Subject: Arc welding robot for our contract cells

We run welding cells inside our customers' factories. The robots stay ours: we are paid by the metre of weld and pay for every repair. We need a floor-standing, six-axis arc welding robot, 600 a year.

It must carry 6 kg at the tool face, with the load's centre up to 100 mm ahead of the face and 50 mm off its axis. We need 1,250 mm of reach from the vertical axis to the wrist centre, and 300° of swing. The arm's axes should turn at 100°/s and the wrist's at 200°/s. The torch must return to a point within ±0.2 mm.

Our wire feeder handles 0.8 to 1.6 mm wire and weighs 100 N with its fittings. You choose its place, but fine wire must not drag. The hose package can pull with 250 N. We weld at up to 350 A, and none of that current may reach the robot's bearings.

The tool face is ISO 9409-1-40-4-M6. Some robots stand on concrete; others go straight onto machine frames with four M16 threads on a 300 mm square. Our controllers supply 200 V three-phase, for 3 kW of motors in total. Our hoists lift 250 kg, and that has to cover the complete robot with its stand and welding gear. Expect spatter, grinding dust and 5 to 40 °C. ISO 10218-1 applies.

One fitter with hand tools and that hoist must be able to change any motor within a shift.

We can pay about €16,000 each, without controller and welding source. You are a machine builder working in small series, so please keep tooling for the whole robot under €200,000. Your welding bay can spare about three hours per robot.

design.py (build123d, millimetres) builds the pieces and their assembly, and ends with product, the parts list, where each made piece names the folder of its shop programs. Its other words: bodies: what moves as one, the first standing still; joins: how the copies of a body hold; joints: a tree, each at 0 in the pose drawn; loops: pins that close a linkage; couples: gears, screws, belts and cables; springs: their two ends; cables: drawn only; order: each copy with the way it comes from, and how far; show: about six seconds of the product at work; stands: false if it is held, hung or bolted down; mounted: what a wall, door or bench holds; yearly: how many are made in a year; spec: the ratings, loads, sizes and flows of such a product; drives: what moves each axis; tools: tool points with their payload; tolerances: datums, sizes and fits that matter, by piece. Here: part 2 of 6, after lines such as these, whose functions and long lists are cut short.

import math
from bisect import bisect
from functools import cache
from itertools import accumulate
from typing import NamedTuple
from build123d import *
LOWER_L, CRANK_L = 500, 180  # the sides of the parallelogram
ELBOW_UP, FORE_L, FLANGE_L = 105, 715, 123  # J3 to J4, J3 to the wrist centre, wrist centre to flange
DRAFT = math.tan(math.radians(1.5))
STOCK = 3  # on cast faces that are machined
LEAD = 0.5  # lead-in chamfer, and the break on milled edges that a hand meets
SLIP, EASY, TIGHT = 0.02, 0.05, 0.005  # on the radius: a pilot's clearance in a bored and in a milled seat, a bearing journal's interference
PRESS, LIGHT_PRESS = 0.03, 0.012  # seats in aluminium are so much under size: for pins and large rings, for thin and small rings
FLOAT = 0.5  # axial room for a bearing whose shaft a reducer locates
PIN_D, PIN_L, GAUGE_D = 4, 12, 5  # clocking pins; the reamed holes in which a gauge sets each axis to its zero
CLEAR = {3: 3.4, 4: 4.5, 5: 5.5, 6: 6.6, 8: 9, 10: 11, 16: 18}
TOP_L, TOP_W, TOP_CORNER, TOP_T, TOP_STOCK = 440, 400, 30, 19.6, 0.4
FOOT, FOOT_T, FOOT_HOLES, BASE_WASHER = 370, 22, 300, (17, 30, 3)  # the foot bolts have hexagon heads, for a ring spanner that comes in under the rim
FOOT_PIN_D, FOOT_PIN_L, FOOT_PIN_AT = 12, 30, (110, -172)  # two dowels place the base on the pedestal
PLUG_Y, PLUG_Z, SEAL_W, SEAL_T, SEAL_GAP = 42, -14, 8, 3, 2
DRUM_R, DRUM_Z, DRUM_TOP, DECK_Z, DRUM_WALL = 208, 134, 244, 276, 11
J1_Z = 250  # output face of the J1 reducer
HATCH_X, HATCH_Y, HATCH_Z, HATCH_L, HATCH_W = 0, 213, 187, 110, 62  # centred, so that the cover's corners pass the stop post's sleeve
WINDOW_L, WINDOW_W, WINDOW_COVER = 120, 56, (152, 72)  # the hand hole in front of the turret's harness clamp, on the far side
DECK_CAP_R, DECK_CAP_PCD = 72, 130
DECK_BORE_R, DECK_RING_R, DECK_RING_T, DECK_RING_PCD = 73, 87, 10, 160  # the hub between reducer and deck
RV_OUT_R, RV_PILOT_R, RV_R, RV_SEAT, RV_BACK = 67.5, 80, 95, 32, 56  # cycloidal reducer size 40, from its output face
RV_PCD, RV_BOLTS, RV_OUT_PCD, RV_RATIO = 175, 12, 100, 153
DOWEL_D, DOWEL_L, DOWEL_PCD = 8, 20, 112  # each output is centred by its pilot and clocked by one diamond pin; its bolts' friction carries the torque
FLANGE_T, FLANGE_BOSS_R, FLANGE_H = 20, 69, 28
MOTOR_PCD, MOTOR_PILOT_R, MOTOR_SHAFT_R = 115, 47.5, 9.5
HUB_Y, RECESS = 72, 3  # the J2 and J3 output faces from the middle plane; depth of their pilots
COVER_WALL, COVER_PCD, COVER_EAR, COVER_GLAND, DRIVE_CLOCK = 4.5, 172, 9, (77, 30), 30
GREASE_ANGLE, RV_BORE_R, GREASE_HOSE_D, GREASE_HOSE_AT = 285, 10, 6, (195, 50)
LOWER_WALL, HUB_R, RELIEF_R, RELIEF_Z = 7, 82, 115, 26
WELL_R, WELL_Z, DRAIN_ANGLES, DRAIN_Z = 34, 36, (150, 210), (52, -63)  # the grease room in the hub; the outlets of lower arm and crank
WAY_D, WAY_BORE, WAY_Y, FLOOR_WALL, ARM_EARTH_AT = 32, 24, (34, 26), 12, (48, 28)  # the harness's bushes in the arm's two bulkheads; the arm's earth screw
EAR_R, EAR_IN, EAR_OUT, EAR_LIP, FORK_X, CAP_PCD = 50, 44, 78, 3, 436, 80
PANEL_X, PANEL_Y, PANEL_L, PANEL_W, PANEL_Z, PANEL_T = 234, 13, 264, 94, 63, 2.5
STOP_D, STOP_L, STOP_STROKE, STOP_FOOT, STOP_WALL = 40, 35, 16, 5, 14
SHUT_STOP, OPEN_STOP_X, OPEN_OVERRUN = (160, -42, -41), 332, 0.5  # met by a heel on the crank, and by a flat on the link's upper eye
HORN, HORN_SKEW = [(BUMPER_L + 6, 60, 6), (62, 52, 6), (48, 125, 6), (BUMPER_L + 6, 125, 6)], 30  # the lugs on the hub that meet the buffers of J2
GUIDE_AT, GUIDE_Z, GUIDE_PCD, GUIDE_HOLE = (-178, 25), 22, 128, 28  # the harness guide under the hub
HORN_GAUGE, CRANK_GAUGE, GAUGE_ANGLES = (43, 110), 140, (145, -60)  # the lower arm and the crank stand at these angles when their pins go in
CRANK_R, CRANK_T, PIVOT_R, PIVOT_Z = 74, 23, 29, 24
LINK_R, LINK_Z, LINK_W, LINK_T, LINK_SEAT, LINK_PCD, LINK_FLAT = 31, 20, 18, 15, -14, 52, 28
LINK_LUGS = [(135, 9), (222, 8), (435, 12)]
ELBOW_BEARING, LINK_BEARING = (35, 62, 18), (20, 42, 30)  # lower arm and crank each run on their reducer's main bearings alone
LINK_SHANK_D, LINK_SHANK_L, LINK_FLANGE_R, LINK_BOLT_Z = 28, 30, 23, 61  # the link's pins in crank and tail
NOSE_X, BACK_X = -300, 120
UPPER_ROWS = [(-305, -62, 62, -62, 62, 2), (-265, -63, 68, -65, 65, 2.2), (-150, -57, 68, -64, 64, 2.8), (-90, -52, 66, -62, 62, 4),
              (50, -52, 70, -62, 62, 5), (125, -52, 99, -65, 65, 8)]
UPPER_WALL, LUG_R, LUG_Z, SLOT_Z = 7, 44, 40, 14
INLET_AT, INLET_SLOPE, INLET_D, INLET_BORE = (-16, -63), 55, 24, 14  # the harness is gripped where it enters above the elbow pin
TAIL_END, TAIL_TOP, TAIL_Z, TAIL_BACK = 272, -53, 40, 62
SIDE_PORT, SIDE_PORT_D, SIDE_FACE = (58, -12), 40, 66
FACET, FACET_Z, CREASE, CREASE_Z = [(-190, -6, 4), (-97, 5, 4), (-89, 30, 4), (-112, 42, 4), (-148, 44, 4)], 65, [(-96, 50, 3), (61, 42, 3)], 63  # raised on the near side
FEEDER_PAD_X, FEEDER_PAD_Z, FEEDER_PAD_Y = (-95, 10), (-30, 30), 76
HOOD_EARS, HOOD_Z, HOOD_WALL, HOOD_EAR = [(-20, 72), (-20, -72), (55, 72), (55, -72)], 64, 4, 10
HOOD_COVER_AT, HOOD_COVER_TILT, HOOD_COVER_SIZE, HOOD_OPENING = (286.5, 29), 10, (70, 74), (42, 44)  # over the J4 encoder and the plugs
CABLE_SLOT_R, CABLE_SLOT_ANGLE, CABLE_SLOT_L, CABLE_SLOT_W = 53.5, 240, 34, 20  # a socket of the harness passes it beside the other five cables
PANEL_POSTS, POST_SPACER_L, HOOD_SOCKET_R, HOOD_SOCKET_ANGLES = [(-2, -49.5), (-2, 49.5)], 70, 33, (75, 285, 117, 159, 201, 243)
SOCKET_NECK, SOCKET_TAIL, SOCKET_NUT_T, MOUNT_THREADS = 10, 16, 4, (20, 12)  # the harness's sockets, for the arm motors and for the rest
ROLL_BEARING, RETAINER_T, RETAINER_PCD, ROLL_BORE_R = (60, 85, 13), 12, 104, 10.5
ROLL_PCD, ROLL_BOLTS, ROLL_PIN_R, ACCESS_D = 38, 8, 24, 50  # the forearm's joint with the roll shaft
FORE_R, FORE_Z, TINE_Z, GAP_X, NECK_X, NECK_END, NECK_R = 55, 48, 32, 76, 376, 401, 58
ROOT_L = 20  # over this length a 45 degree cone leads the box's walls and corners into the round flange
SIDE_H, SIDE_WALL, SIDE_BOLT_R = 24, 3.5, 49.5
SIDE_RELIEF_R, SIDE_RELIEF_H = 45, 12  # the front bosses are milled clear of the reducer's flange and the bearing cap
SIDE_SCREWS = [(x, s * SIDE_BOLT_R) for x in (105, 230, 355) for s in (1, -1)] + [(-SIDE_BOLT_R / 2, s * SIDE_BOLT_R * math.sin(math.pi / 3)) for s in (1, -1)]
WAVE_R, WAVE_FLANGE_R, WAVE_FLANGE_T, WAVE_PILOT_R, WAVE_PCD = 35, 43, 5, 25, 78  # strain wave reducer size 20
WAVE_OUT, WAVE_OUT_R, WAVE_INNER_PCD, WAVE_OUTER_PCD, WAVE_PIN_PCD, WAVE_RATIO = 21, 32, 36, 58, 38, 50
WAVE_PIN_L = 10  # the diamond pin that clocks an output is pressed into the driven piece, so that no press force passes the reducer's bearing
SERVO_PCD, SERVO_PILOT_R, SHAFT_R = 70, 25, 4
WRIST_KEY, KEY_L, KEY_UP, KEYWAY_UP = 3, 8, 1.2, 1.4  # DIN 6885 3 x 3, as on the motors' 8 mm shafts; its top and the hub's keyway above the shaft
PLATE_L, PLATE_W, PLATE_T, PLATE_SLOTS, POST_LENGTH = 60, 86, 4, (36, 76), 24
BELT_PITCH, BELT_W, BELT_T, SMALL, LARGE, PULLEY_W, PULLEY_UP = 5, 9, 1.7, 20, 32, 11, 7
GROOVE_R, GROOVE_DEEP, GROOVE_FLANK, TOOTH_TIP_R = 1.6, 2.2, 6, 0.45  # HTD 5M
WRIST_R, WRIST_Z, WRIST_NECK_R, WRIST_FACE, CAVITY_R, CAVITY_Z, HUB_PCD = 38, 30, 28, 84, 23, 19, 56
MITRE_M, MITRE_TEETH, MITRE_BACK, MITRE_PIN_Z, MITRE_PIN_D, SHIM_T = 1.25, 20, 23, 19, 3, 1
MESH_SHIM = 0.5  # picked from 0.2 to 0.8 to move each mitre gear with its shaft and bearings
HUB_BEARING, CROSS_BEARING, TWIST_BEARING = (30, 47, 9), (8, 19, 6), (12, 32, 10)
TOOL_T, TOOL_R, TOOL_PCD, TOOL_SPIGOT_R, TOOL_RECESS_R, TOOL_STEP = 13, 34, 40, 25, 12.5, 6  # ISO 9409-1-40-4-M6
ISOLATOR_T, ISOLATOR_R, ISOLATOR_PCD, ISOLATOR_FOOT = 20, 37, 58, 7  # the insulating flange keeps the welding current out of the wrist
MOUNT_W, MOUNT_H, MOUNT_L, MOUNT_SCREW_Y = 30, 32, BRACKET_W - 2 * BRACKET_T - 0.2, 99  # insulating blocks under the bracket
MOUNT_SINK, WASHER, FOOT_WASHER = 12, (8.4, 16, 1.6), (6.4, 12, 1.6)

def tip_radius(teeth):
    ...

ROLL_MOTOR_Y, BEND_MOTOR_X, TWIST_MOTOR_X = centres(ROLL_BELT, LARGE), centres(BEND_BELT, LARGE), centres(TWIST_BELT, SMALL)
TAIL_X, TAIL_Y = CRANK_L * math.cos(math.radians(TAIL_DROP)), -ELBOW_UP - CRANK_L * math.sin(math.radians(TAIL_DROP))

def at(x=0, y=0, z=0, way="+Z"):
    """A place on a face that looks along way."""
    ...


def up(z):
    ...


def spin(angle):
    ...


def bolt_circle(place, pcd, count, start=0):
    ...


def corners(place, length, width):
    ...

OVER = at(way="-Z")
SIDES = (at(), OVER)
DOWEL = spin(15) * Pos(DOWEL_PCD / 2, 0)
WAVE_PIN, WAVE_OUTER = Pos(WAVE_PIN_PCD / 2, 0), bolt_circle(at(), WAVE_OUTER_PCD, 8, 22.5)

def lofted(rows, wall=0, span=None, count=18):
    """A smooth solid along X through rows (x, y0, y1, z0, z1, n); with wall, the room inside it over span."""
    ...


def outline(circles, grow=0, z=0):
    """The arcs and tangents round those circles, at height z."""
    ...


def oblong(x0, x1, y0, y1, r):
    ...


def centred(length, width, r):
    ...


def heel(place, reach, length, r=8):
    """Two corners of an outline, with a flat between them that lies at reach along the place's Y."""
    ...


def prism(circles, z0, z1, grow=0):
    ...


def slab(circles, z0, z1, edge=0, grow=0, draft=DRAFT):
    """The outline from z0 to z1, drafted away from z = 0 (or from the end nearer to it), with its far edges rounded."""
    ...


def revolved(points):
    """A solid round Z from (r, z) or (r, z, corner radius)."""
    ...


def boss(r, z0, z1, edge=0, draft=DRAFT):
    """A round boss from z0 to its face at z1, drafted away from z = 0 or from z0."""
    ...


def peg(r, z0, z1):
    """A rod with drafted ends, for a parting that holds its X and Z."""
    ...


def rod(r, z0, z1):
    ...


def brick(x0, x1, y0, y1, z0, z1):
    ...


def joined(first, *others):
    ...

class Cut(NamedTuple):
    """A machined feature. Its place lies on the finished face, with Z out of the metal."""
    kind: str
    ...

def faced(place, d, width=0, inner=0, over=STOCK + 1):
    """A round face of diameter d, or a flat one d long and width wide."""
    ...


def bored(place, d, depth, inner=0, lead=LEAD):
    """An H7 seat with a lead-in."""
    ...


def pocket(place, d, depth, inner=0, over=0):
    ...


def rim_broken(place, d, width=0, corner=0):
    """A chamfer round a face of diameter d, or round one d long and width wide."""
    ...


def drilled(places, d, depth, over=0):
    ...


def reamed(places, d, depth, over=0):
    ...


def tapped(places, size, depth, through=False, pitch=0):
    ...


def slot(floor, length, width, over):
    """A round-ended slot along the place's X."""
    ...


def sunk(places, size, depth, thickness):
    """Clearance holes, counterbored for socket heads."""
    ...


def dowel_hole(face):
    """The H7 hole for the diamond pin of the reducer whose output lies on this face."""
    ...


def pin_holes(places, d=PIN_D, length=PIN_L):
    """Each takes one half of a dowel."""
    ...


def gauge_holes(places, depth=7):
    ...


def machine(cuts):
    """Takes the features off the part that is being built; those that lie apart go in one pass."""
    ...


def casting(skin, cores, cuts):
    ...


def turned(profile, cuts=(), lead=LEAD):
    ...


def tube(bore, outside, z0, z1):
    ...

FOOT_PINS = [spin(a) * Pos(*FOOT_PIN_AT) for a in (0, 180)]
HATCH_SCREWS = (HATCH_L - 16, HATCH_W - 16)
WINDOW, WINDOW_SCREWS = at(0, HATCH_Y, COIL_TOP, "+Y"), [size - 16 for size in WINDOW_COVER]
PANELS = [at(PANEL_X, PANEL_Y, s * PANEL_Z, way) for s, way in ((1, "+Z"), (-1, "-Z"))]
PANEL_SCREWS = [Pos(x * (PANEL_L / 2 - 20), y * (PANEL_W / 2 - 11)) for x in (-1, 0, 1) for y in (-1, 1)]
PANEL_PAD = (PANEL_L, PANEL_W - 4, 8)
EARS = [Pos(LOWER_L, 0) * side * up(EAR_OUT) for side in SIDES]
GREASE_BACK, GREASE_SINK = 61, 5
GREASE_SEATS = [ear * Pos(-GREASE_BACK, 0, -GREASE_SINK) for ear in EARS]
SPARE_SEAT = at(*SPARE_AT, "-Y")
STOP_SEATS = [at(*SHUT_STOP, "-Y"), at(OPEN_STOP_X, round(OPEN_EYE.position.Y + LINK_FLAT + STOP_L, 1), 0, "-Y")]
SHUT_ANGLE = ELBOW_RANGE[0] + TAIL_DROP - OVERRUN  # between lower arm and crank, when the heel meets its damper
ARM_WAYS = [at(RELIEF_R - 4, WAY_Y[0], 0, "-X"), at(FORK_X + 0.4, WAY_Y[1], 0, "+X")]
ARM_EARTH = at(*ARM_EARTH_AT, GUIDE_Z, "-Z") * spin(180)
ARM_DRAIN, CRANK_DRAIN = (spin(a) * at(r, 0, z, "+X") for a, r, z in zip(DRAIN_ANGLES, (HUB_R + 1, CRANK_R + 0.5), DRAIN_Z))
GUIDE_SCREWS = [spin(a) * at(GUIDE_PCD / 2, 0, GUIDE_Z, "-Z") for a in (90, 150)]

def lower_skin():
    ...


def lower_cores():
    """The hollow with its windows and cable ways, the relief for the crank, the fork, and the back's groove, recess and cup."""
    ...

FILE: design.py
def lower_cuts():
    hub = at(z=HUB_Y + RECESS)
    cuts = [*faced(hub, 2 * HUB_R + 8), *rim_broken(hub, 2 * HUB_R), *bored(hub, 2 * RV_OUT_R, RECESS), *tapped(bolt_circle(at(z=HUB_Y), RV_OUT_PCD, 6), 10, 19), *dowel_hole(up(HUB_Y)),
            *(c for p in GREASE_SEATS for c in faced(p, 14, over=5)), *tapped(GREASE_SEATS, 8, 9), *faced(ARM_EARTH, 24), *tapped([ARM_EARTH], 4, 10.5),
            *(c for p in STOP_SEATS for c in faced(p, STOP_D + 10)), *tapped(STOP_SEATS, 8, STOP_WALL + 4, through=True),
            *faced(SPARE_SEAT, 18, over=5), *tapped([SPARE_SEAT], 8, LOWER_WALL + 3, through=True), *gauge_holes([spin(HORN_SKEW) * at(*HORN_GAUGE, HUB_Y + 2)])]
    for panel, ear in zip(PANELS, EARS):
        cuts += [*faced(panel, PANEL_L + 12, PANEL_W + 12, over=9), *tapped([panel * p for p in PANEL_SCREWS], 4, 7), *rim_broken(panel, *PANEL_PAD), *rim_broken(ear, 2 * EAR_R - 1),
                 *faced(ear, 2 * EAR_R + 4), *bored(ear, ELBOW_BEARING[1] - PRESS, EAR_OUT - EAR_IN - EAR_LIP, inner=50), *tapped(bolt_circle(ear, CAP_PCD, 4, 45), 5, 11)]
    return cuts


def drain(place, length):
    """A thread for the plug, and the way from it to the grease room."""
    return [*tapped([place], 8, 11), *drilled([place], 6.8, length)]


def grease_ways():
    # From the gap between each elbow bearing and its seal up to the nipple's hole, drilled through the fork's mouth
    mouth = Pos(-ELBOW_BEARING[1] / 2, 0, EAR_IN + 11 - EAR_OUT) * Rot(0, 103, 0)
    return drilled([ear * mouth for ear in EARS], 3, GREASE_BACK - ELBOW_BEARING[1] / 2, over=2)


def lower_holes():
    """Those that are drilled in a jig."""
    return [*grease_ways(), *drain(ARM_DRAIN, HUB_R - WELL_R + 3), *tapped(GUIDE_SCREWS, 6, 14), *drilled(ARM_WAYS, WAY_D, 15, over=12)]


def make_lower_arm():
    return casting(lower_skin(), lower_cores(), lower_cuts() + lower_holes())


# ================================================================ crank and link
CRANK_FACE = -HUB_Y - RECESS


def pivot_cuts(x, y, back):
    """The seat of a link pin, and the hole for the bolt that draws its flange down from behind."""
    seat = at(x, y, -PIVOT_Z)
    return [*faced(seat, 2 * PIVOT_R + 10), *bored(seat, LINK_SHANK_D, LINK_SHANK_L + 1), *sunk([at(x, y, -back, "-Z")], 10, back - LINK_BOLT_Z, back - PIVOT_Z - LINK_SHANK_L)]


@cache
def crank_skin():
    floor = up(CRANK_FACE - STOCK)
    disc = boss(CRANK_R, 0, CRANK_T + STOCK, edge=4)
    arm = slab([(0, 0, 38), (CRANK_L, 0, PIVOT_R - 2)], 0, CRANK_T + STOCK + 12, edge=5)
    pivot = Pos(CRANK_L, 0) * boss(PIVOT_R, 0, STOCK - CRANK_FACE - PIVOT_Z + 2)
    shut = spin(SHUT_ANGLE) * Pos(SHUT_STOP[0], 0)
    stop = slab([(CRANK_L, 0, PIVOT_R - 4), *heel(shut, SHUT_STOP[1] - STOP_L, STOP_D + 10)], 0, STOCK - CRANK_FACE - PIVOT_Z - 1, edge=3)
    return floor * joined(disc, arm, pivot, stop)


def crank_cuts():
    back = at(z=CRANK_FACE, way="-Z")
    return [*faced(back * Pos(CRANK_L / 2 - 22, 0), CRANK_L + CRANK_R + PIVOT_R + 30, 2 * CRANK_R + 24), *bored(back, 2 * RV_OUT_R, RECESS),
            *dowel_hole(back * up(-RECESS)), *pocket(back * up(-RECESS), 3 * RV_BORE_R, HUB_Y + DRAIN_Z[1] + 5), *pivot_cuts(CRANK_L, 0, -CRANK_FACE),
            *gauge_holes([back * Pos(CRANK_GAUGE, 0)])]


def crank_holes():
    """Those that are drilled in a jig."""
    return [*tapped(bolt_circle(at(z=-HUB_Y, way="-Z"), RV_OUT_PCD, 6), 10, 33, through=True), *drain(CRANK_DRAIN, CRANK_R - RV_BORE_R)]


def make_crank():
    return casting(crank_skin(), [], crank_cuts() + crank_holes())


LINK_EYES = [Pos(x, 0) for x in (0, LOWER_L)]


@cache
def link_skin():
    shank = slab([(0, 0, LINK_W), (LOWER_L, 0, LINK_W + 1)], -LINK_T, LINK_T, edge=5)
    necks = [slab([(x, 0, LINK_R - 3), (x + way * 110, 0, LINK_W - 3)], -LINK_T - 1.5, LINK_T + 1.5, edge=5) for x, way in ((0, 1), (LOWER_L, -1))]
    eyes = [p * boss(LINK_R - 0.5, -LINK_Z - 2, LINK_Z + 2) for p in LINK_EYES]
    lugs = [Pos(x, LINK_W + 8 - r) * boss(r, -LINK_T + 3, LINK_T + 3, edge=2) for x, r in LINK_LUGS]
    return joined(shank, *necks, *eyes, *lugs)


def link_cuts():
    x, r = LINK_LUGS[-1]
    cuts = [*drilled([at(x, LINK_W + 8 - r, LINK_T + 3)], 9, 2 * LINK_T + 1.5, over=1), Cut("flat", at(LOWER_L, LINK_FLAT + 10, -LINK_Z - 0.5), 32, over=2 * LINK_Z + 3, width=20)]
    for eye in LINK_EYES:
        face = eye * up(LINK_Z)
        cuts += [*faced(face, 2 * LINK_R + 6), *pocket(face, LINK_BEARING[1] - 6, 2 * LINK_Z + 0.5), *bored(face, LINK_BEARING[1] - LIGHT_PRESS, LINK_Z - LINK_SEAT, inner=LINK_BEARING[1] - 6),
                 *tapped(bolt_circle(face, LINK_PCD, 3), 4, 9), *faced(eye * OVER * up(LINK_Z), 2 * LINK_R + 6)]
    return cuts


def make_link():
    return casting(link_skin(), [], link_cuts())


# ================================================================ upper arm and hood
NOSE, BACK = at(NOSE_X, way="-X"), at(BACK_X, way="+X")
ROLL_MOTOR = BACK * Pos(ROLL_MOTOR_Y, 0)
HOOD_SEATS = [at(BACK_X, y, z, "+X") for y, z in HOOD_EARS]
FEEDER_SEATS = [at(x, FEEDER_PAD_Y, z, "+Y") for x in FEEDER_PAD_X for z in FEEDER_PAD_Z]
SIDE_SEAT = at(*SIDE_PORT, SIDE_FACE)
NOSE_SPOT = at(-258, 30, 60)  # a spare thread for a hose clip
INLET = Pos(*INLET_AT) * spin(INLET_SLOPE) * at(way="-X")
CABLE_SLOT = BACK * spin(CABLE_SLOT_ANGLE) * Pos(CABLE_SLOT_R, 0) * spin(90)


@cache
def upper_skin():
    lug = slab([(0, -ELBOW_UP, LUG_R - 1), (62, -48, 10), (-62, -42, 10)], -LUG_Z - 2, LUG_Z + 2)
    tail = slab([(40, -76, 10), (TAIL_END - 18, -72, 11), (TAIL_END - 6, TAIL_TOP - 7, 6), (40, TAIL_TOP - 7, 6)], -TAIL_Z + 1, TAIL_Z - 1, edge=4)
    root = slab(oblong(40, BACK_X + 1, -70, -36, 6), -TAIL_Z + 1.5, TAIL_Z - 1.5, edge=3)
    pivot = slab([(TAIL_X, TAIL_Y, PIVOT_R - 3), (TAIL_X + 42, -68, 10), (TAIL_X - 42, -68, 10)], -TAIL_BACK, 0, edge=4)
    port = Pos(*SIDE_PORT) * boss(SIDE_PORT_D / 2 + 6, 40, SIDE_FACE + 2, draft=0.15)
    plaque = slab(oblong(-62, 22, -36, 24, 8), 45, 65, edge=2, draft=0.15)
    pads = [slab(oblong(x - 13, x + 13, 50, FEEDER_PAD_Y + 2, 5), -44, 44, edge=3) for x in FEEDER_PAD_X]
    ears = [slab(oblong(BACK_X - 18, BACK_X + 2, y - 8, y + 8, 4), -z - 8, z + 8, edge=3) for y, z in HOOD_EARS if z > 0]
    spot = Pos(NOSE_SPOT.position.X, NOSE_SPOT.position.Y) * boss(9, 40, NOSE_SPOT.position.Z + 2, draft=0.15)
    body = lofted(UPPER_ROWS) & slab(oblong(NOSE_X - 2, BACK_X + 2, -120, 120, 10), -70, 70)
    facet, crease = slab(FACET, 46, FACET_Z, draft=0.3), slab(CREASE, 50, CREASE_Z, draft=0.3)
    return joined(body, lug, tail, root, pivot, port, plaque, *pads, *ears, spot, facet, crease)


@cache
def upper_cores():
    """The hollow with its mouths; the cable slot round the elbow pin, whose roof is square to the harness; the room beside the tail's lug."""
    room = lofted(UPPER_ROWS, UPPER_WALL, (NOSE_X + 52, BACK_X - 14), 12)
    mouths = [NOSE * peg(ROLL_BEARING[1] / 2 - 4, -60, 45), BACK * peg(WAVE_R - STOCK, -20, 45)]
    roof = [(p.X, p.Y, r) for p, r in (((Pos(*INLET_AT) * spin(INLET_SLOPE) * Pos(-r, y)).position, r) for y, r in ((-INLET_D / 2 - 2, -6), (INLET_D / 2 + 1, 4)))]
    slot = slab([(-72, -157, 8), (56, -157, 8), (56, -98, 8), (34, -84, -6), (22, -78, 6), *roof, (-52, -58, -6), (-72, -72, 8)], -SLOT_Z, SLOT_Z)
    beside = slab(oblong(TAIL_X - 75, TAIL_X + 75, TAIL_Y - 55, -87, 4), -PIVOT_Z + 2, 24)
    return [joined(room, *mouths), slot, beside]


def upper_cuts():
    cuts = [*faced(NOSE, 132, inner=ROLL_BEARING[1] - 14), *bored(NOSE, ROLL_BEARING[1] - LIGHT_PRESS, 2 * ROLL_BEARING[2] + 2 + FLOAT, inner=ROLL_BEARING[1] - 8), *tapped(bolt_circle(NOSE, RETAINER_PCD, 6), 5, 11),
            *faced(at(BACK_X, 28, 0, "+X"), 162, 184, over=5), *bored(BACK, 2 * WAVE_R, 16, inner=2 * (WAVE_R - STOCK)), *tapped(bolt_circle(BACK, WAVE_PCD, 6, 30), 4, 9),
            *tapped(corners(ROLL_MOTOR, *PLATE_SLOTS), 4, 9), *tapped(HOOD_SEATS, 5, 12), *slot(CABLE_SLOT * up(-16), CABLE_SLOT_L, CABLE_SLOT_W, 16),
            *faced(SIDE_SEAT, SIDE_PORT_D + 20), *pocket(SIDE_SEAT, SIDE_PORT_D, 18), *faced(NOSE_SPOT, 22), *tapped([NOSE_SPOT], 8, 12.5),
            *(c for x in FEEDER_PAD_X for c in faced(at(x, FEEDER_PAD_Y, 0, "+Y"), MOUNT_W + 10, 110, over=5)), *tapped(FEEDER_SEATS, 8, 26, through=True), *pivot_cuts(TAIL_X, TAIL_Y, TAIL_BACK),
            *tapped([BACK * Pos(p) for p in PANEL_POSTS], 4, 8), *gauge_holes([at(NOSE_X + 12, 0, -64, "-Z")]),
            Cut("rim", NOSE, 2 * UPPER_ROWS[0][2] + LEAD, 2.5), *rim_broken(SIDE_SEAT, SIDE_PORT_D + 12.5)]
    for side in SIDES:
        cuts += faced(Pos(0, -ELBOW_UP) * side * up(LUG_Z), 2 * LUG_R + 6)
    return cuts + bored(at(0, -ELBOW_UP, LUG_Z), ELBOW_BEARING[0] - PRESS, 2 * LUG_Z + 2)


def upper_holes():
    """Those that are drilled in a jig."""
    return drilled([INLET], INLET_D, 32, over=2)


def make_upper_arm():
    return casting(upper_skin(), upper_cores(), upper_cuts() + upper_holes())


HOOD = [(80, -22, 28), (262, -16, 28), (246, 62, 30), (210, 68, 30), (80, 64, 28)]
HOOD_REAR = Pos(*HOOD_COVER_AT) * spin(HOOD_COVER_TILT)
HOOD_COVER_SEAT, HOOD_COVER_SCREWS = HOOD_REAR * at(way="+X"), [size - 14 for size in HOOD_COVER_SIZE]


@cache
def hood_skin():
    shell = slab(HOOD, -HOOD_Z, HOOD_Z, edge=22)
    band = slab([(100, -22, 5), (236, -20, 4), (100, 24, 5)], -HOOD_Z - 2.5, HOOD_Z + 2.5, edge=2)
    ears = [slab(oblong(BACK_X - 10, BACK_X + HOOD_EAR + 1, y - 8, y + 8, 4), -z - 8, z + 8, edge=3) for y, z in HOOD_EARS if z > 0]
    length, width = HOOD_COVER_SIZE
    pad = HOOD_REAR * slab(oblong(-9, 2, -length / 2, length / 2, 2), -width / 2 - 1, width / 2 + 1, edge=1.5)
    return joined(shell, band, pad, *ears) & slab(oblong(BACK_X - 1.4, 400, -100, 150, 10), -90, 90)


@cache
def hood_room():
    length, width = HOOD_OPENING
    opening = HOOD_REAR * slab(oblong(-20, 28, -length / 2, length / 2, 7), -width / 2, width / 2, edge=6)
    return joined(slab(HOOD, HOOD_WALL - HOOD_Z, HOOD_Z - HOOD_WALL, edge=22 - HOOD_WALL, grow=-HOOD_WALL), opening)


def hood_cuts():
    return [*faced(at(BACK_X, 22, 0, "-X"), 176, 184), *drilled([p * OVER for p in HOOD_SEATS], CLEAR[5], HOOD_EAR + 4),
            *(Cut("flat", at(BACK_X + HOOD_EAR + 5, y, math.copysign(HOOD_Z + 3, z), "+Z" if z > 0 else "-Z") * spin(90), 24, over=14, width=10) for y, z in HOOD_EARS)]


def hood_rear_cuts():
    return [*faced(HOOD_COVER_SEAT, *(size + 14 for size in HOOD_COVER_SIZE)), *tapped(corners(HOOD_COVER_SEAT, *HOOD_COVER_SCREWS), 4, 8, through=True)]


def make_hood():
    return casting(hood_skin(), [hood_room()], hood_cuts() + hood_rear_cuts())


# ================================================================ forearm, side cover, wrist
FORE_SIDE = [(0, 0, FORE_R), *((NECK_X + ROOT_L, s * (FORE_R - 8), 8) for s in (-1, 1))]
FORE_FACES = [side * up(FORE_Z) for side in SIDES]
NECK = at(NECK_END, way="+X")
NECK_WALL, NECK_SEAT = 21, 6
ACCESS = at(GAP_X, way="-X")  # the driver reaches the neck's bolts through this hole
ROLL_PIN = spin(90 + 180 / ROLL_BOLTS) * Pos(ROLL_PIN_R, 0)


@cache
def forearm_skin():
    root = at(way="+X") * revolved([(0, -2 * FORE_R), (NECK_R + ROOT_L, -2 * FORE_R), (NECK_R + ROOT_L, NECK_X - 1), (NECK_R - 2, NECK_X + ROOT_L + 1), (0, NECK_X + ROOT_L + 1)])
    neck = at(way="+X") * revolved([(0, NECK_X), (FORE_Z - 2, NECK_X + 3), (NECK_R, NECK_X + 7, 3), (NECK_R, NECK_END + 5), (0, NECK_END + 5)])
    return joined(slab(FORE_SIDE, -FORE_Z - 2, FORE_Z + 2) & root, neck & slab(oblong(300, NECK_END + 1.4, -80, 80, 5), -60, 60))


@cache
def forearm_cores():
    """The motors' room with its windows, and the gap between the tines."""
    room = at(way="+X") * slab(oblong(-47, 47, -38, 38, 12), GAP_X + 8, NECK_END - NECK_WALL, edge=6, draft=0)
    windows = slab(oblong(130, 345, -32, 32, 6), -FORE_Z - 25, FORE_Z + 25, draft=DRAFT * 0.75)
    gap = slab(oblong(-FORE_R - 30, GAP_X - 0.8, -FORE_R - 25, FORE_R + 25, 10), -TINE_Z - 0.5, TINE_Z + 0.5, edge=6)
    return [joined(room, windows), joined(gap, boss(WAVE_R - STOCK - 2, -FORE_Z - 20, FORE_Z + 20))]


def forearm_cuts():
    cuts = [*faced(NECK, 2 * NECK_R + 6), *bored(NECK, ROLL_BEARING[0] + 0.05, NECK_SEAT), *drilled([NECK], 2 * ROLL_BORE_R, NECK_WALL + 4),
            *drilled(bolt_circle(NECK * up(-NECK_SEAT), ROLL_PCD, ROLL_BOLTS), CLEAR[6], NECK_WALL), *pin_holes([NECK * up(-NECK_SEAT) * ROLL_PIN]), Cut("counterbore", ACCESS, ACCESS_D, 12, over=2),
            *gauge_holes([at(NECK_END - 9, 0, -NECK_R, "-Z")]), *gauge_holes([FORE_FACES[1] * Pos(-SIDE_BOLT_R, 0)], FORE_Z - TINE_Z + 1)]  # the zeros of J4 and J5
    for face, motor in zip(FORE_FACES, (BEND_MOTOR_X, TWIST_MOTOR_X)):
        cuts += [*faced(face * Pos((NECK_X - FORE_R - 7) / 2, 0), NECK_X + FORE_R + 13, 2 * FORE_R + 24), *bored(face, 2 * WAVE_R, FORE_Z - TINE_Z + 1, inner=58),
                 *tapped(bolt_circle(face, WAVE_PCD, 6), 4, 9), *tapped([face * Pos(p) for p in SIDE_SCREWS], 4, 9),
                 *tapped(corners(face * Pos(motor, 0), *PLATE_SLOTS), 4, 14, through=True)]
    return cuts


def make_forearm():
    return casting(forearm_skin(), forearm_cores(), forearm_cuts())


SIDE_OUTLINE = [(0, 0, FORE_R), (NECK_X - 9, -FORE_R + 8, 8), (NECK_X - 9, FORE_R - 8, 8)]


@cache
def side_skin():
    return slab(SIDE_OUTLINE, 0, SIDE_H + 2, edge=6, grow=-0.5).moved(up(-2))


@cache
def side_room():
    bosses = [Pos(p) * boss(5.5, SIDE_H, -4) for p in SIDE_SCREWS]
    return slab(SIDE_OUTLINE, 0, SIDE_H - SIDE_WALL + 3, edge=2.5, grow=-SIDE_WALL - 0.5).moved(up(-3)).cut(*bosses)

def side_cuts():
    return [*faced(OVER * Pos((NECK_X - FORE_R) / 2, 0), NECK_X + FORE_R + 24, 2 * FORE_R + 24), *pocket(OVER, 2 * SIDE_RELIEF_R, SIDE_RELIEF_H, inner=2 * SIDE_RELIEF_R - 8),
            *sunk([at(*p, SIDE_H) for p in SIDE_SCREWS], 4, 6, SIDE_H + 2)]


def make_side_cover():
    return casting(side_skin(), [side_room()], side_cuts())


WRIST_NOSE = at(-WRIST_FACE, way="-X")
TWIST_SEAT = MITRE_BACK + 3 * SHIM_T  # the twist shaft's bearing, from the wrist centre
WRIST_PORTS = [at(0, s * (WRIST_R + 1), 0, way) for s, way in ((1, "+Y"), (-1, "-Y"))]  # grease inlet and outlet of the mitre gears


@cache
def wrist_skin():
    nose = at(way="-X") * revolved([(0, 0), (WRIST_NECK_R, 0), (WRIST_NECK_R, WRIST_FACE - 11, 5), (WAVE_FLANGE_R, WRIST_FACE - 7), (WAVE_FLANGE_R, WRIST_FACE + 5), (0, WRIST_FACE + 5)])
    return joined(boss(WRIST_R, -WRIST_Z - 2, WRIST_Z + 2), nose & slab(oblong(-WRIST_FACE - 1.5, 20, -60, 60, 5), -45, 45))


def wrist_cuts():
    near, far = at(z=WRIST_Z), at(z=MESH_SHIM - WRIST_Z, way="-Z")
    output, relief = near * up(-RECESS), WRIST_FACE - TWIST_SEAT - TWIST_BEARING[2] + 1
    return [*faced(near, 2 * WRIST_R + 6), *bored(near, 2 * WAVE_OUT_R, RECESS), *drilled(bolt_circle(output, WAVE_INNER_PCD, 6, 30), CLEAR[5], 10), *reamed([output * WAVE_PIN], PIN_D, 9),
            *faced(far, 2 * WRIST_R + 6), *bored(far, 2 * CAVITY_R, WRIST_Z - MESH_SHIM + CAVITY_Z), *tapped(bolt_circle(far, HUB_PCD, 4, 45), 4, 10),
            *faced(WRIST_NOSE, 2 * WAVE_FLANGE_R + 6), *bored(WRIST_NOSE, 2 * WAVE_PILOT_R, 2.5), *pocket(WRIST_NOSE, TWIST_BEARING[1] + 2, relief),
            *bored(WRIST_NOSE * up(-relief), TWIST_BEARING[1] - LIGHT_PRESS, TWIST_BEARING[2] - 1 + MESH_SHIM), *pocket(WRIST_NOSE * up(TWIST_SEAT - MESH_SHIM - WRIST_FACE), TWIST_BEARING[1] - 4, 8.5),
            *tapped(bolt_circle(WRIST_NOSE, WAVE_PCD, 6, 30), 4, 9, through=True), *tapped(WRIST_PORTS, 8, WRIST_R + 1 - CAVITY_R, through=True),
            *gauge_holes([at(-x, 0, -WRIST_NECK_R, "-Z") for x in (SIDE_BOLT_R, FORE_R + 7)])]  # for J5's pin, and for J6's gauge, which stands in the flange's dowel hole


def make_wrist_housing():
    return casting(wrist_skin(), [], wrist_cuts())


# ================================================================ turned pieces: profiles (r, z), anticlockwise
MOTOR_FLANGE = [(RV_PILOT_R, 0), (RV_R, 0), (RV_R, FLANGE_T), (FLANGE_BOSS_R - EASY, FLANGE_T), (FLANGE_BOSS_R - EASY, FLANGE_H), (MOTOR_PILOT_R, FLANGE_H),
                (MOTOR_PILOT_R, FLANGE_H - 4), (18, FLANGE_H - 4), (18, 17), (21, 17), (21, 10), (RV_OUT_R + 2, 10), (RV_OUT_R + 2, 7), (RV_PILOT_R, 7)]


GREASE_PORT = spin(GREASE_ANGLE) * at(RV_PCD / 2, 0, FLANGE_T)  # the inlet, on the motor's side of the gears


def motor_flange_cuts():
    way = spin(GREASE_ANGLE) * at(RV_OUT_R, 0, 8) * Rot(0, -100, 0)
    return [*drilled([way], 3, RV_PCD / 2 - RV_OUT_R), *tapped([GREASE_PORT], 8, 10),
            *drilled(bolt_circle(at(z=FLANGE_T), RV_PCD, RV_BOLTS), CLEAR[8], FLANGE_T + 1), *tapped(bolt_circle(at(z=FLANGE_T), COVER_PCD, 4, 45), 5, 9),
            *tapped(bolt_circle(at(z=FLANGE_H), MOTOR_PCD, 4, 45), 8, 12.5)]


def make_motor_flange():
    return turned(MOTOR_FLANGE, motor_flange_cuts())


HUB_TOP = DECK_Z - J1_Z + DECK_RING_T
TURRET_HUB = [(0, 0), (RV_OUT_R, 0), (RV_OUT_R, -RECESS), (DECK_BORE_R - EASY, -RECESS), (DECK_BORE_R - EASY, DECK_Z - J1_Z), (DECK_RING_R, DECK_Z - J1_Z), (DECK_RING_R, HUB_TOP), (0, HUB_TOP)]


HUB_SINK = DECK_RING_T + 11
HUB_DRAIN = at(z=HUB_TOP)  # J1's grease comes out under the deck cap


def turret_hub_cuts():
    top = at(z=HUB_TOP)
    return [*drain(HUB_DRAIN, HUB_TOP + 1), *sunk(bolt_circle(top, RV_OUT_PCD, 6, 30), 10, HUB_SINK, HUB_TOP), *drilled(bolt_circle(top, DECK_RING_PCD, 12, 15), CLEAR[8], DECK_RING_T + 1),
            *tapped(bolt_circle(top, DECK_CAP_PCD, 3), 4, 8), *reamed([top * OVER * DOWEL * OVER], DOWEL_D, HUB_TOP + 0.5)]


def make_turret_hub():
    return turned(TURRET_HUB, turret_hub_cuts())


SPACER_L, CAP_SPIGOT, CAP_T, CENTRE_HOLE = 16, 3.5, 9, 2
VENT_L, VENT_W, VENT_DEEP = 19, 4, 2  # grease that has passed the elbow's rollers leaves by a groove in the cap, to whichever screw is taken out
ELBOW_SHIM = tube(50, ELBOW_BEARING[1] - 0.2, 0, 0.5)  # picked to set the tapered rollers' preload
ELBOW_HALF = LUG_Z + SPACER_L + ELBOW_BEARING[2]
ELBOW_PIN_R, ELBOW_PIN_END, ELBOW_SEAL = ELBOW_BEARING[0] / 2 + 2 * TIGHT, ELBOW_HALF - 0.5, (42, ELBOW_BEARING[1], 7)
ELBOW_PIN = [(0, -ELBOW_PIN_END), (ELBOW_PIN_R, -ELBOW_PIN_END), (ELBOW_PIN_R, -LUG_Z - SPACER_L), (ELBOW_SEAL[0] / 2, -LUG_Z - SPACER_L), (ELBOW_SEAL[0] / 2, -LUG_Z),
             (ELBOW_PIN_R, -LUG_Z), (ELBOW_PIN_R, ELBOW_PIN_END), (0, ELBOW_PIN_END)]  # pressed in until its collar meets the lug
ELBOW_SPACER = tube(ELBOW_BEARING[0] + 0.1, ELBOW_SEAL[0], 0, SPACER_L)
ELBOW_CAP = [(0, -1), (27, -1), (27, -CAP_SPIGOT), (ELBOW_BEARING[1] / 2 - EASY, -CAP_SPIGOT), (ELBOW_BEARING[1] / 2 - EASY, 0), (EAR_R - 1, 0),
             (EAR_R - 1, CAP_T - 2), (EAR_R - 3, CAP_T), (0, CAP_T)]


def centre_drilled(piece, z, r):
    with BuildPart() as part:
        add(piece)
        add(up(z) * revolved([(0, -r), (r, 0), (0, 0)]), mode=Mode.SUBTRACT)
    return part.part


def make_elbow_pin():
    return centre_drilled(turned(ELBOW_PIN, lead=1), ELBOW_PIN_END, CENTRE_HOLE)


def make_elbow_spacer():
    return turned(ELBOW_SPACER)


def elbow_cap_cuts():
    vents = bolt_circle(at(z=VENT_DEEP, way="-Z"), CAP_PCD - VENT_L + VENT_W, 4, 45)
    return [*sunk(bolt_circle(at(z=CAP_T), CAP_PCD, 4, 45), 5, 5, CAP_T), *(c for p in vents for c in slot(p, VENT_L, VENT_W, VENT_DEEP + CAP_SPIGOT))]


def make_elbow_cap():
    return turned(ELBOW_CAP, elbow_cap_cuts())


LINK_TOP, LINK_FOOT, LINK_COLLAR_R, LINK_WASHER_T = LINK_SEAT + LINK_BEARING[2], -PIVOT_Z - LINK_SHANK_L, 13, 2.5
LINK_PIN = [(0, LINK_FOOT), (LINK_SHANK_D / 2 + 0.02, LINK_FOOT), (LINK_SHANK_D / 2 + 0.02, -PIVOT_Z), (LINK_FLANGE_R, -PIVOT_Z), (LINK_FLANGE_R, -LINK_Z - 1), (LINK_COLLAR_R, -LINK_Z - 1),
            (LINK_COLLAR_R, LINK_SEAT), (LINK_BEARING[0] / 2 - TIGHT, LINK_SEAT), (LINK_BEARING[0] / 2 - TIGHT, LINK_TOP - 0.3), (0, LINK_TOP - 0.3)]
LINK_SPACER = tube(CLEAR[8], 2 * LINK_COLLAR_R, 0, LINK_WASHER_T)  # clamps the bearing's inner ring
LINK_CAP_T, LINK_CAP_DOT = 7, 1.5
LINK_CAP = [(0, 4), (18, 4), (18, LINK_TOP - LINK_Z), (LINK_BEARING[1] / 2 - EASY, LINK_TOP - LINK_Z), (LINK_BEARING[1] / 2 - EASY, 0), (LINK_R - 0.5, 0),
            (LINK_R - 0.5, 3), (21, 3), (19, LINK_CAP_T), (0, LINK_CAP_T)]


def link_pin_cuts():
    return [*tapped([at(z=LINK_FOOT, way="-Z")], 10, 21), *tapped([at(z=LINK_TOP - 0.3)], 8, 15.5)]


def make_link_pin():
    return turned(LINK_PIN, link_pin_cuts())


def make_link_spacer():
    return turned(LINK_SPACER)


def link_cap_cuts():
    return drilled(bolt_circle(at(z=3), LINK_PCD, 3), CLEAR[4], 4)


def make_link_cap():
    return centre_drilled(turned(LINK_CAP, link_cap_cuts()), LINK_CAP_T, LINK_CAP_DOT)


# The roll shaft's Z runs forward from the reducer's output face.
ROLL_FACE = BACK_X - WAVE_OUT
ROLL_SHOULDER, ROLL_END, ROLL_FLANGE_T = ROLL_FACE - NOSE_X - 2 - 2 * ROLL_BEARING[2], ROLL_FACE + FORE_L - NECK_END + NECK_SEAT, 8
ROLL_WAIST_R, ROLL_COLLAR_R, ROLL_COLLAR_L, ROLL_RAMP, ROLL_SEAL = 16, 33, 6, 60, (60, 75, 8)
ROLL_SHAFT = [(WAVE_OUT_R, -2), (WAVE_OUT_R + 2, -2), (WAVE_OUT_R + 2, ROLL_FLANGE_T), (ROLL_WAIST_R, ROLL_FLANGE_T), (ROLL_WAIST_R, ROLL_SHOULDER - ROLL_COLLAR_L - ROLL_RAMP),
              (ROLL_COLLAR_R, ROLL_SHOULDER - ROLL_COLLAR_L), (ROLL_COLLAR_R, ROLL_SHOULDER), (ROLL_BEARING[0] / 2 + TIGHT, ROLL_SHOULDER), (ROLL_BEARING[0] / 2 + TIGHT, ROLL_END),
              (ROLL_BORE_R, ROLL_END), (ROLL_BORE_R, 0), (WAVE_OUT_R, 0)]
RETAINER_LIP_R, RETAINER_BORE_R = ROLL_BEARING[1] / 2 - 3.5, ROLL_BEARING[0] / 2 + 1.5
RETAINER = [(RETAINER_LIP_R, FLOAT - 2), (ROLL_BEARING[1] / 2 - EASY, FLOAT - 2), (ROLL_BEARING[1] / 2 - EASY, 0), (61, 0), (61, RETAINER_T), (ROLL_SEAL[1] / 2, RETAINER_T),
            (ROLL_SEAL[1] / 2, RETAINER_T - ROLL_SEAL[2]), (RETAINER_BORE_R, RETAINER_T - ROLL_SEAL[2]), (RETAINER_BORE_R, 0), (RETAINER_LIP_R, 0)]


def roll_shaft_cuts():
    return [*drilled([OVER * p for p in WAVE_OUTER], CLEAR[3], ROLL_FLANGE_T + 1), *reamed([OVER * WAVE_PIN], PIN_D, ROLL_FLANGE_T + 1),
            *tapped(bolt_circle(at(z=ROLL_END), ROLL_PCD, ROLL_BOLTS), 6, 13), *pin_holes([up(ROLL_END) * OVER * ROLL_PIN * OVER])]


def make_roll_shaft():
    return turned(ROLL_SHAFT, roll_shaft_cuts())


def retainer_cuts():
    return sunk(bolt_circle(at(z=RETAINER_T), RETAINER_PCD, 6), 5, 5.5, RETAINER_T)


def make_bearing_retainer():
    return turned(RETAINER, retainer_cuts())


HUB_T, HUB_SEAT, HUB_END, CROSS_SEAT_R = 7, 13, 24.5, (CROSS_BEARING[1] - LIGHT_PRESS) / 2
WRIST_HUB = [(CROSS_SEAT_R, -CROSS_BEARING[2]), (CAVITY_R - SLIP, -CROSS_BEARING[2]), (CAVITY_R - SLIP, 0), (34, 0), (34, HUB_T), (17, HUB_T), (17, HUB_SEAT),
             (HUB_BEARING[0] / 2 + TIGHT, HUB_SEAT), (HUB_BEARING[0] / 2 + TIGHT, HUB_END), (CROSS_SEAT_R, HUB_END), (CROSS_SEAT_R, HUB_END - CROSS_BEARING[2]),
             (8, HUB_END - CROSS_BEARING[2]), (8, 0), (CROSS_SEAT_R, 0)]
BEARING_CAP_T, BEARING_CAP_LIP = 6, WRIST_Z + HUB_SEAT + HUB_BEARING[2] + FLOAT - FORE_Z
BEARING_CAP = [((HUB_BEARING[1] - LIGHT_PRESS) / 2, -6), (WAVE_R - SLIP, -6), (WAVE_R - SLIP, 0), (WAVE_FLANGE_R, 0), (WAVE_FLANGE_R, BEARING_CAP_T), (21, BEARING_CAP_T),
               (21, BEARING_CAP_LIP), ((HUB_BEARING[1] - LIGHT_PRESS) / 2, BEARING_CAP_LIP)]


def wrist_hub_cuts():
    return drilled(bolt_circle(at(z=HUB_T), HUB_PCD, 4, 45), CLEAR[4], HUB_T + 1)


def make_wrist_hub():
    return turned(WRIST_HUB, wrist_hub_cuts())


def bearing_cap_cuts():
    return drilled(bolt_circle(at(z=BEARING_CAP_T), WAVE_PCD, 6), CLEAR[4], BEARING_CAP_T + 1)


def make_bearing_cap():
    return turned(BEARING_CAP, bearing_cap_cuts())


# Both wrist shafts have Z = 0 at the wrist centre. Each gear is pinned against its bearing over spacing shims, and moves with its shaft: the mesh is set
# by the shim under the hub's flange, and by the two at the twist bearing's outer ring, whose sum stays the same.
PULLEY_SCREW, SHAFT_END, GEAR_SEAT = 6, FORE_Z + PULLEY_UP + PULLEY_W, 10
CROSS_JOURNAL_R = SHAFT_R + TIGHT  # m5, +0.006 to +0.012
CROSS_SHAFT = [(0, GEAR_SEAT), (SHAFT_R - 0.01, GEAR_SEAT), (SHAFT_R - 0.01, MITRE_BACK), (CROSS_JOURNAL_R, MITRE_BACK + 0.5), (CROSS_JOURNAL_R, WRIST_Z), (5.5, WRIST_Z),
               (5.5, WRIST_Z + HUB_END - CROSS_BEARING[2]), (CROSS_JOURNAL_R, WRIST_Z + HUB_END - CROSS_BEARING[2]), (CROSS_JOURNAL_R, WRIST_Z + HUB_END + 0.5),
               (SHAFT_R - 0.01, WRIST_Z + HUB_END + 1), (SHAFT_R - 0.01, SHAFT_END), (0, SHAFT_END)]
TWIST_END, TWIST_COLLAR, TWIST_R, COUPLING_L = WRIST_FACE - 3, TWIST_SEAT + TWIST_BEARING[2], 8.5, 13
TWIST_SHAFT = [(0, GEAR_SEAT), (SHAFT_R - 0.01, GEAR_SEAT), (SHAFT_R - 0.01, TWIST_SEAT), (TWIST_BEARING[0] / 2 + TIGHT, TWIST_SEAT),
               (TWIST_BEARING[0] / 2 + TIGHT, TWIST_COLLAR), (TWIST_R, TWIST_COLLAR), (TWIST_R, TWIST_END), (0, TWIST_END)]
TWIST_SLEEVE = tube(TWIST_BEARING[1] - 4, TWIST_BEARING[1] + 1.8, 0, WRIST_FACE - 2 - TWIST_COLLAR - MESH_SHIM)  # from the bearing's outer shim to the reducer's pilot
TWIST_SHIM = tube(TWIST_BEARING[1] - 4, TWIST_BEARING[1] - 0.2, 0, MESH_SHIM)
MITRE_PIN, CROSS_KEY = at(0, 0, MITRE_PIN_Z, "+X"), at(SHAFT_R + KEY_UP - WRIST_KEY, 0, SHAFT_END - PULLEY_W / 2, "+X") * spin(90)


def mitre_pin_hole(radius):
    return reamed([MITRE_PIN * up(radius)], MITRE_PIN_D, 2 * radius + 1)


def cross_shaft_cuts():
    return [*mitre_pin_hole(SHAFT_R), *slot(CROSS_KEY, KEY_L, WRIST_KEY, 2)]


def make_cross_shaft():
    return turned(CROSS_SHAFT, cross_shaft_cuts())


def twist_shaft_cuts():
    # The reducer's keyed input shaft slides into the bore and its slot
    keyway = at(SHAFT_R - 1, 0, TWIST_END - COUPLING_L / 2 + 2, "+X") * spin(90)
    return [*mitre_pin_hole(SHAFT_R), *reamed([at(z=TWIST_END)], 2 * SHAFT_R, COUPLING_L), *slot(keyway, COUPLING_L + 3, WRIST_KEY, TWIST_R - SHAFT_R + 1.5)]


def make_twist_shaft():
    return turned(TWIST_SHAFT, twist_shaft_cuts())


def make_twist_sleeve():
    return turned(TWIST_SLEEVE)


# The tool flange's Z = 0 is its face. ISO 9409-1-40-4-M6: a 50 h8 spigot, a 25 H7 recess, four threads and a 6 H7 dowel hole.
TOOL_FLANGE = [(0, -TOOL_T), (WAVE_OUT_R, -TOOL_T), (WAVE_OUT_R, -TOOL_T - 2), (TOOL_R, -TOOL_T - 2), (TOOL_R, -TOOL_STEP), (TOOL_SPIGOT_R - SLIP / 2, -TOOL_STEP),
               (TOOL_SPIGOT_R - SLIP / 2, 0), (TOOL_RECESS_R, 0), (TOOL_RECESS_R, -TOOL_STEP), (0, -TOOL_STEP)]
TOOL_SINK = 3.3


def tool_flange_cuts():
    return [*sunk([up(-TOOL_STEP) * p for p in WAVE_OUTER], 3, TOOL_SINK, TOOL_T - TOOL_STEP), *tapped(bolt_circle(at(), TOOL_PCD, 4, 45), 6, TOOL_T, through=True),
            *reamed([at(TOOL_PCD / 2)], 6, TOOL_T + 2), *pin_holes([OVER * up(TOOL_T) * spin(90) * WAVE_PIN], length=WAVE_PIN_L)]


def make_tool_flange():
    return turned(TOOL_FLANGE, tool_flange_cuts())


# Z = 0 lies on the tool flange. The screws and the dowel of the two sides stand apart, and none passes right through
ISOLATOR = [(0, -4), (TOOL_RECESS_R - SLIP, -4), (TOOL_RECESS_R - SLIP, 0), (ISOLATOR_R, 0), (ISOLATOR_R, ISOLATOR_T), (TOOL_RECESS_R, ISOLATOR_T),
            (TOOL_RECESS_R, ISOLATOR_T - 5), (0, ISOLATOR_T - 5)]
FLANGE_BOLTS, SENSOR_BOLTS, SENSOR_PIN = bolt_circle(at(), TOOL_PCD, 4, 45), bolt_circle(at(), ISOLATOR_PCD, 4, 22.5), Pos(-TOOL_PCD / 2, 0)


def isolator_cuts():
    top = at(z=ISOLATOR_T)
    return [*(Cut("counterbore", top * p, FOOT_WASHER[1] + 0.5, ISOLATOR_T - ISOLATOR_FOOT) for p in FLANGE_BOLTS), *drilled([top * p for p in FLANGE_BOLTS], CLEAR[6], ISOLATOR_T + 1),
            *tapped([top * p for p in SENSOR_BOLTS], 6, 13.5), *pin_holes([top * SENSOR_PIN], 6), *reamed([at(TOOL_PCD / 2, way="-Z")], 6 - EASY, PIN_L / 2 + 1)]


def make_insulating_flange():
    return turned(ISOLATOR, isolator_cuts())


MOTOR_POST = tube(CLEAR[4], 10, 0, POST_LENGTH)


def make_motor_post():
    return turned(MOTOR_POST)


# ================================================================ HTD 5M pulleys
HOLLOW_R = 15
PULLEYS = {"small": (SMALL, SHAFT_R), "large": (LARGE, SHAFT_R), "roll": (LARGE, HOLLOW_R)}


def pulley_profile(teeth, bore):
    tip = tip_radius(teeth)
    return [(bore, 0), (round(tip + 2.2), 0), (round(tip + 2.2), 1), (tip, 1), (tip, PULLEY_W), (bore, PULLEY_W)]


def groove(teeth, angle=0):
    """The circles of one groove: a round root, and flanks that open toward two rounded tips."""
    root, tip, flank = tip_radius(teeth) - GROOVE_DEEP + GROOVE_R, tip_radius(teeth) - TOOTH_TIP_R, math.radians(GROOVE_FLANK)
    half = flank + math.asin((GROOVE_R + TOOTH_TIP_R - root * math.sin(flank)) / tip)
    return [(far * math.cos(angle + a), far * math.sin(angle + a), r) for far, a, r in ((tip, -half, TOOTH_TIP_R), (root, 0, -GROOVE_R), (tip, half, TOOTH_TIP_R))]


def pulley_cuts(teeth, bore):
    """The key drives; a set screw in the root of a groove, narrower than the groove, holds the pulley along its shaft."""
    root = tip_radius(teeth) - GROOVE_DEEP
    reach = min(root, bore + 10)
    mouth = at(0, reach, PULLEY_SCREW, "+Y")
    return [Cut("counterbore", mouth * up(0.5), 3.1, 0.5, over=root - reach + GROOVE_DEEP), *tapped([mouth], 3, reach - bore + 0.5, through=True)]


def pulley(teeth, bore):
    with BuildPart() as part:
        with BuildSketch():
            Circle(pulley_profile(teeth, bore)[1][0])
        extrude(amount=1)
        with BuildSketch():
            add(Face(outline([circle for k in range(teeth) for circle in groove(teeth, math.tau * k / teeth)])))
        extrude(amount=PULLEY_W)
        with BuildSketch():
            Circle(bore)
            Rectangle(bore + KEYWAY_UP, WRIST_KEY, align=(Align.MIN, Align.CENTER))
        extrude(amount=PULLEY_W, mode=Mode.SUBTRACT)
        machine(pulley_cuts(teeth, bore))
    return part.part


def make_small_pulley():
    return pulley(*PULLEYS["small"])


def make_large_pulley():
    return pulley(*PULLEYS["large"])


def make_roll_pulley():
    return pulley(*PULLEYS["roll"])


def make_belt(distance, driven):
    # The belt's back, on the tips of the driven pulley (at the origin) and the motor's; without its teeth
    wheels = [(0, 0, tip_radius(driven)), (distance, 0, tip_radius(SMALL))]
    with BuildPart() as part:
        add(prism(wheels, 0, BELT_W, BELT_T))
        add(prism(wheels, 0, BELT_W, 0.02), mode=Mode.SUBTRACT)
    return part.part


# ================================================================ plates and bent sheet
class Plate(NamedTuple):
    """A flat blank: its outline as circles (for a folded web, as its length and width), its holes as (x, y, d) or slots along X as (x, y, d, length)."""
    thickness: float
    outline: list
    holes: list


def holes_at(places, d, *length):
    return [(p.position.X, p.position.Y, d, *length) for p in places]


def plate(blank, cuts=()):
    with BuildPart() as part:
        with BuildSketch():
            add(Face(outline(blank.outline))) if len(blank.outline) > 1 else Circle(blank.outline[0][2])
            for x, y, d, *length in blank.holes:
                with Locations((x, y)):
                    SlotCenterToCenter(length[0], d, mode=Mode.SUBTRACT) if length else Circle(d / 2, mode=Mode.SUBTRACT)
        extrude(amount=blank.thickness)
        machine(cuts)
    return part.part


PEDESTAL_PLATE = Plate(TOP_T, centred(TOP_L, TOP_W, TOP_CORNER), [(0, 0, 120)])
DECK_CAP = Plate(2.5, [(0, 0, DECK_CAP_R)], holes_at(bolt_circle(at(), DECK_CAP_PCD, 3), CLEAR[4]))
HATCH_COVER = Plate(2.5, centred(HATCH_L, HATCH_W, 7), holes_at(corners(at(), *HATCH_SCREWS), CLEAR[4]))
WINDOW_PLATE = Plate(HATCH_COVER.thickness, centred(*WINDOW_COVER, 7), holes_at(corners(at(), *WINDOW_SCREWS), CLEAR[4]))
HOOD_COVER = Plate(2, centred(*HOOD_COVER_SIZE, 5), holes_at(corners(at(), *HOOD_COVER_SCREWS), CLEAR[4]))
HUB_SHIM = Plate(MESH_SHIM, [(0, 0, 34)], [(0, 0, 2 * CAVITY_R + 0.3), *holes_at(bolt_circle(at(), HUB_PCD, 4, 45), CLEAR[4])])
ARM_PANEL = Plate(PANEL_T, centred(PANEL_L, PANEL_W, 8), holes_at(PANEL_SCREWS, CLEAR[4]))
HARNESS_GUIDE = Plate(4, [(*GUIDE_AT, 26), (-58, 8, 10), (0, 0, -44), (10, 64, 14), (-40, 64, 14)],
                      [(*GUIDE_AT, GUIDE_HOLE), *holes_at(GUIDE_SCREWS, CLEAR[6]), *holes_at(corners(Pos(-112, 32), 30, 30), 5)])  # the small holes take the harness's ties
HOOD_SOCKETS = [spin(a) * Pos(HOOD_SOCKET_R, 0) for a in HOOD_SOCKET_ANGLES]
SOCKET_RIMS = [(p.position.X, p.position.Y, 9) for p in HOOD_SOCKETS]
SOCKET_PANEL = Plate(4, [(*PANEL_POSTS[0], 5.5), SOCKET_RIMS[1], (0, 0, -13), SOCKET_RIMS[0], (*PANEL_POSTS[1], 5.5), *SOCKET_RIMS[3:5]],
                     [(*p, CLEAR[4]) for p in PANEL_POSTS] + holes_at(HOOD_SOCKETS, MOUNT_THREADS[1] + 0.3))
MOTOR_PLATE = Plate(PLATE_T, centred(PLATE_L + 2, PLATE_W, 8), holes_at(corners(at(), *PLATE_SLOTS), CLEAR[4], 3) + [(0, 0, 2 * SERVO_PILOT_R + 0.3)])
CLAMP_RING = Plate(4, [(0, 0, 27)], [(0, 0, 2 * ROLL_BORE_R + 1), *holes_at(bolt_circle(at(), ROLL_PCD, ROLL_BOLTS), CLEAR[6])])  # under the heads of the forearm's bolts


def pedestal_plate_cuts():
    return [*tapped(corners(at(z=TOP_T), FOOT_HOLES, FOOT_HOLES), 16, TOP_T, through=True), *reamed([up(TOP_T) * p for p in FOOT_PINS], FOOT_PIN_D, TOP_T + 1)]


def pedestal_plate_rims():
    return [c for face in (at(z=TOP_T), OVER) for c in rim_broken(face, TOP_L, TOP_W, TOP_CORNER)]


def make_pedestal_plate():
    return plate(PEDESTAL_PLATE, pedestal_plate_rims() + pedestal_plate_cuts())


def make_deck_cap():
    return plate(DECK_CAP)


def make_hatch_cover():
    return plate(HATCH_COVER)


def make_window_cover():
    return plate(WINDOW_PLATE)


def make_hood_cover():
    return plate(HOOD_COVER)


def make_hub_shim():
    return plate(HUB_SHIM)


def make_arm_panel():
    return plate(ARM_PANEL)


def make_harness_guide():
    return plate(HARNESS_GUIDE)


def make_socket_panel():
    return plate(SOCKET_PANEL)


def make_clamp_ring():
    return plate(CLAMP_RING)


def motor_plate_cuts():
    return tapped(bolt_circle(at(z=PLATE_T), SERVO_PCD, 4, 45), 4, PLATE_T, through=True)


def make_motor_plate():
    return plate(MOTOR_PLATE, motor_plate_cuts())


class Wing(NamedTuple):
    """Legs that fold up, one after the other, from an edge of a flat web. The place lies on that edge, with X outward."""
    place: Location
    width: float
    legs: list  # (angle, straight length, holes (along, across, d))
    wider: tuple = (0, 0)  # what the legs gain beyond the first bend, toward -Y and +Y, to close a corner


def folded(web, wings):
    """The web with its wings; every bend has one thickness as its inner radius."""
    t = web.thickness
    with BuildPart() as part:
        with BuildSketch():
            Rectangle(*web.outline)
            for x, y, d in web.holes:
                with Locations((x, y)):
                    Circle(d / 2, mode=Mode.SUBTRACT)
        extrude(amount=t)
        for place, width, legs, wider in wings:
            low, high = -width / 2, width / 2
            for angle, length, holes in legs:
                hinge = 2 * t if angle > 0 else -t
                edge = Face(Wire.make_polygon([(0, low, 0), (0, high, 0), (0, high, t), (0, low, t)]))
                add(place * Solid.revolve(edge, abs(angle), Axis((0, 0, hinge), (0, -math.copysign(1, angle), 0))))
                place, low, high = place * up(hinge) * Rot(0, -angle, 0) * up(-hinge), -width / 2 - wider[0], width / 2 + wider[1]
                add(place * brick(0, length, low, high, 0, t))
                for x, y, d in holes:
                    add(place * Pos(x, y) * rod(d / 2, -0.1, t + 0.1), mode=Mode.SUBTRACT)
                place = place * Pos(length, 0)
    return part.part


class Shell(NamedTuple):
    """A MIL-DTL-5015 connector: its coupling thread, its square flange, the pitch of its screws and the angles of its keys."""
    thread: float
    flange: float
    holes: float
    keys: tuple


POWER_KEYS, SIGNAL_KEYS = (0, 110), (0, 200)  # no plug enters a socket of the other kind
SHELLS = [Shell(50.8, 57.2, 44.5, POWER_KEYS), Shell(44.45, 50.8, 39.7, SIGNAL_KEYS)]  # sizes 32 and 28
SHELL_SEATS = [Pos(s * PLUG_Y, PLUG_Z) for s in (1, -1)]
# J1's motor and encoder plug into a panel that stands on two posts inside the box
BOX_PANEL_SOCKETS, BOX_PANEL_POSTS = [(40, -32), (15, -38)], [(-2, -20), (-2, -44)]
BOX_PANEL = Plate(4, [(*BOX_PANEL_POSTS[0], 5), (*BOX_PANEL_POSTS[1], 5), (*BOX_PANEL_SOCKETS[0], 15)], [(*p, d + 0.3) for p, d in zip(BOX_PANEL_SOCKETS, MOUNT_THREADS)])
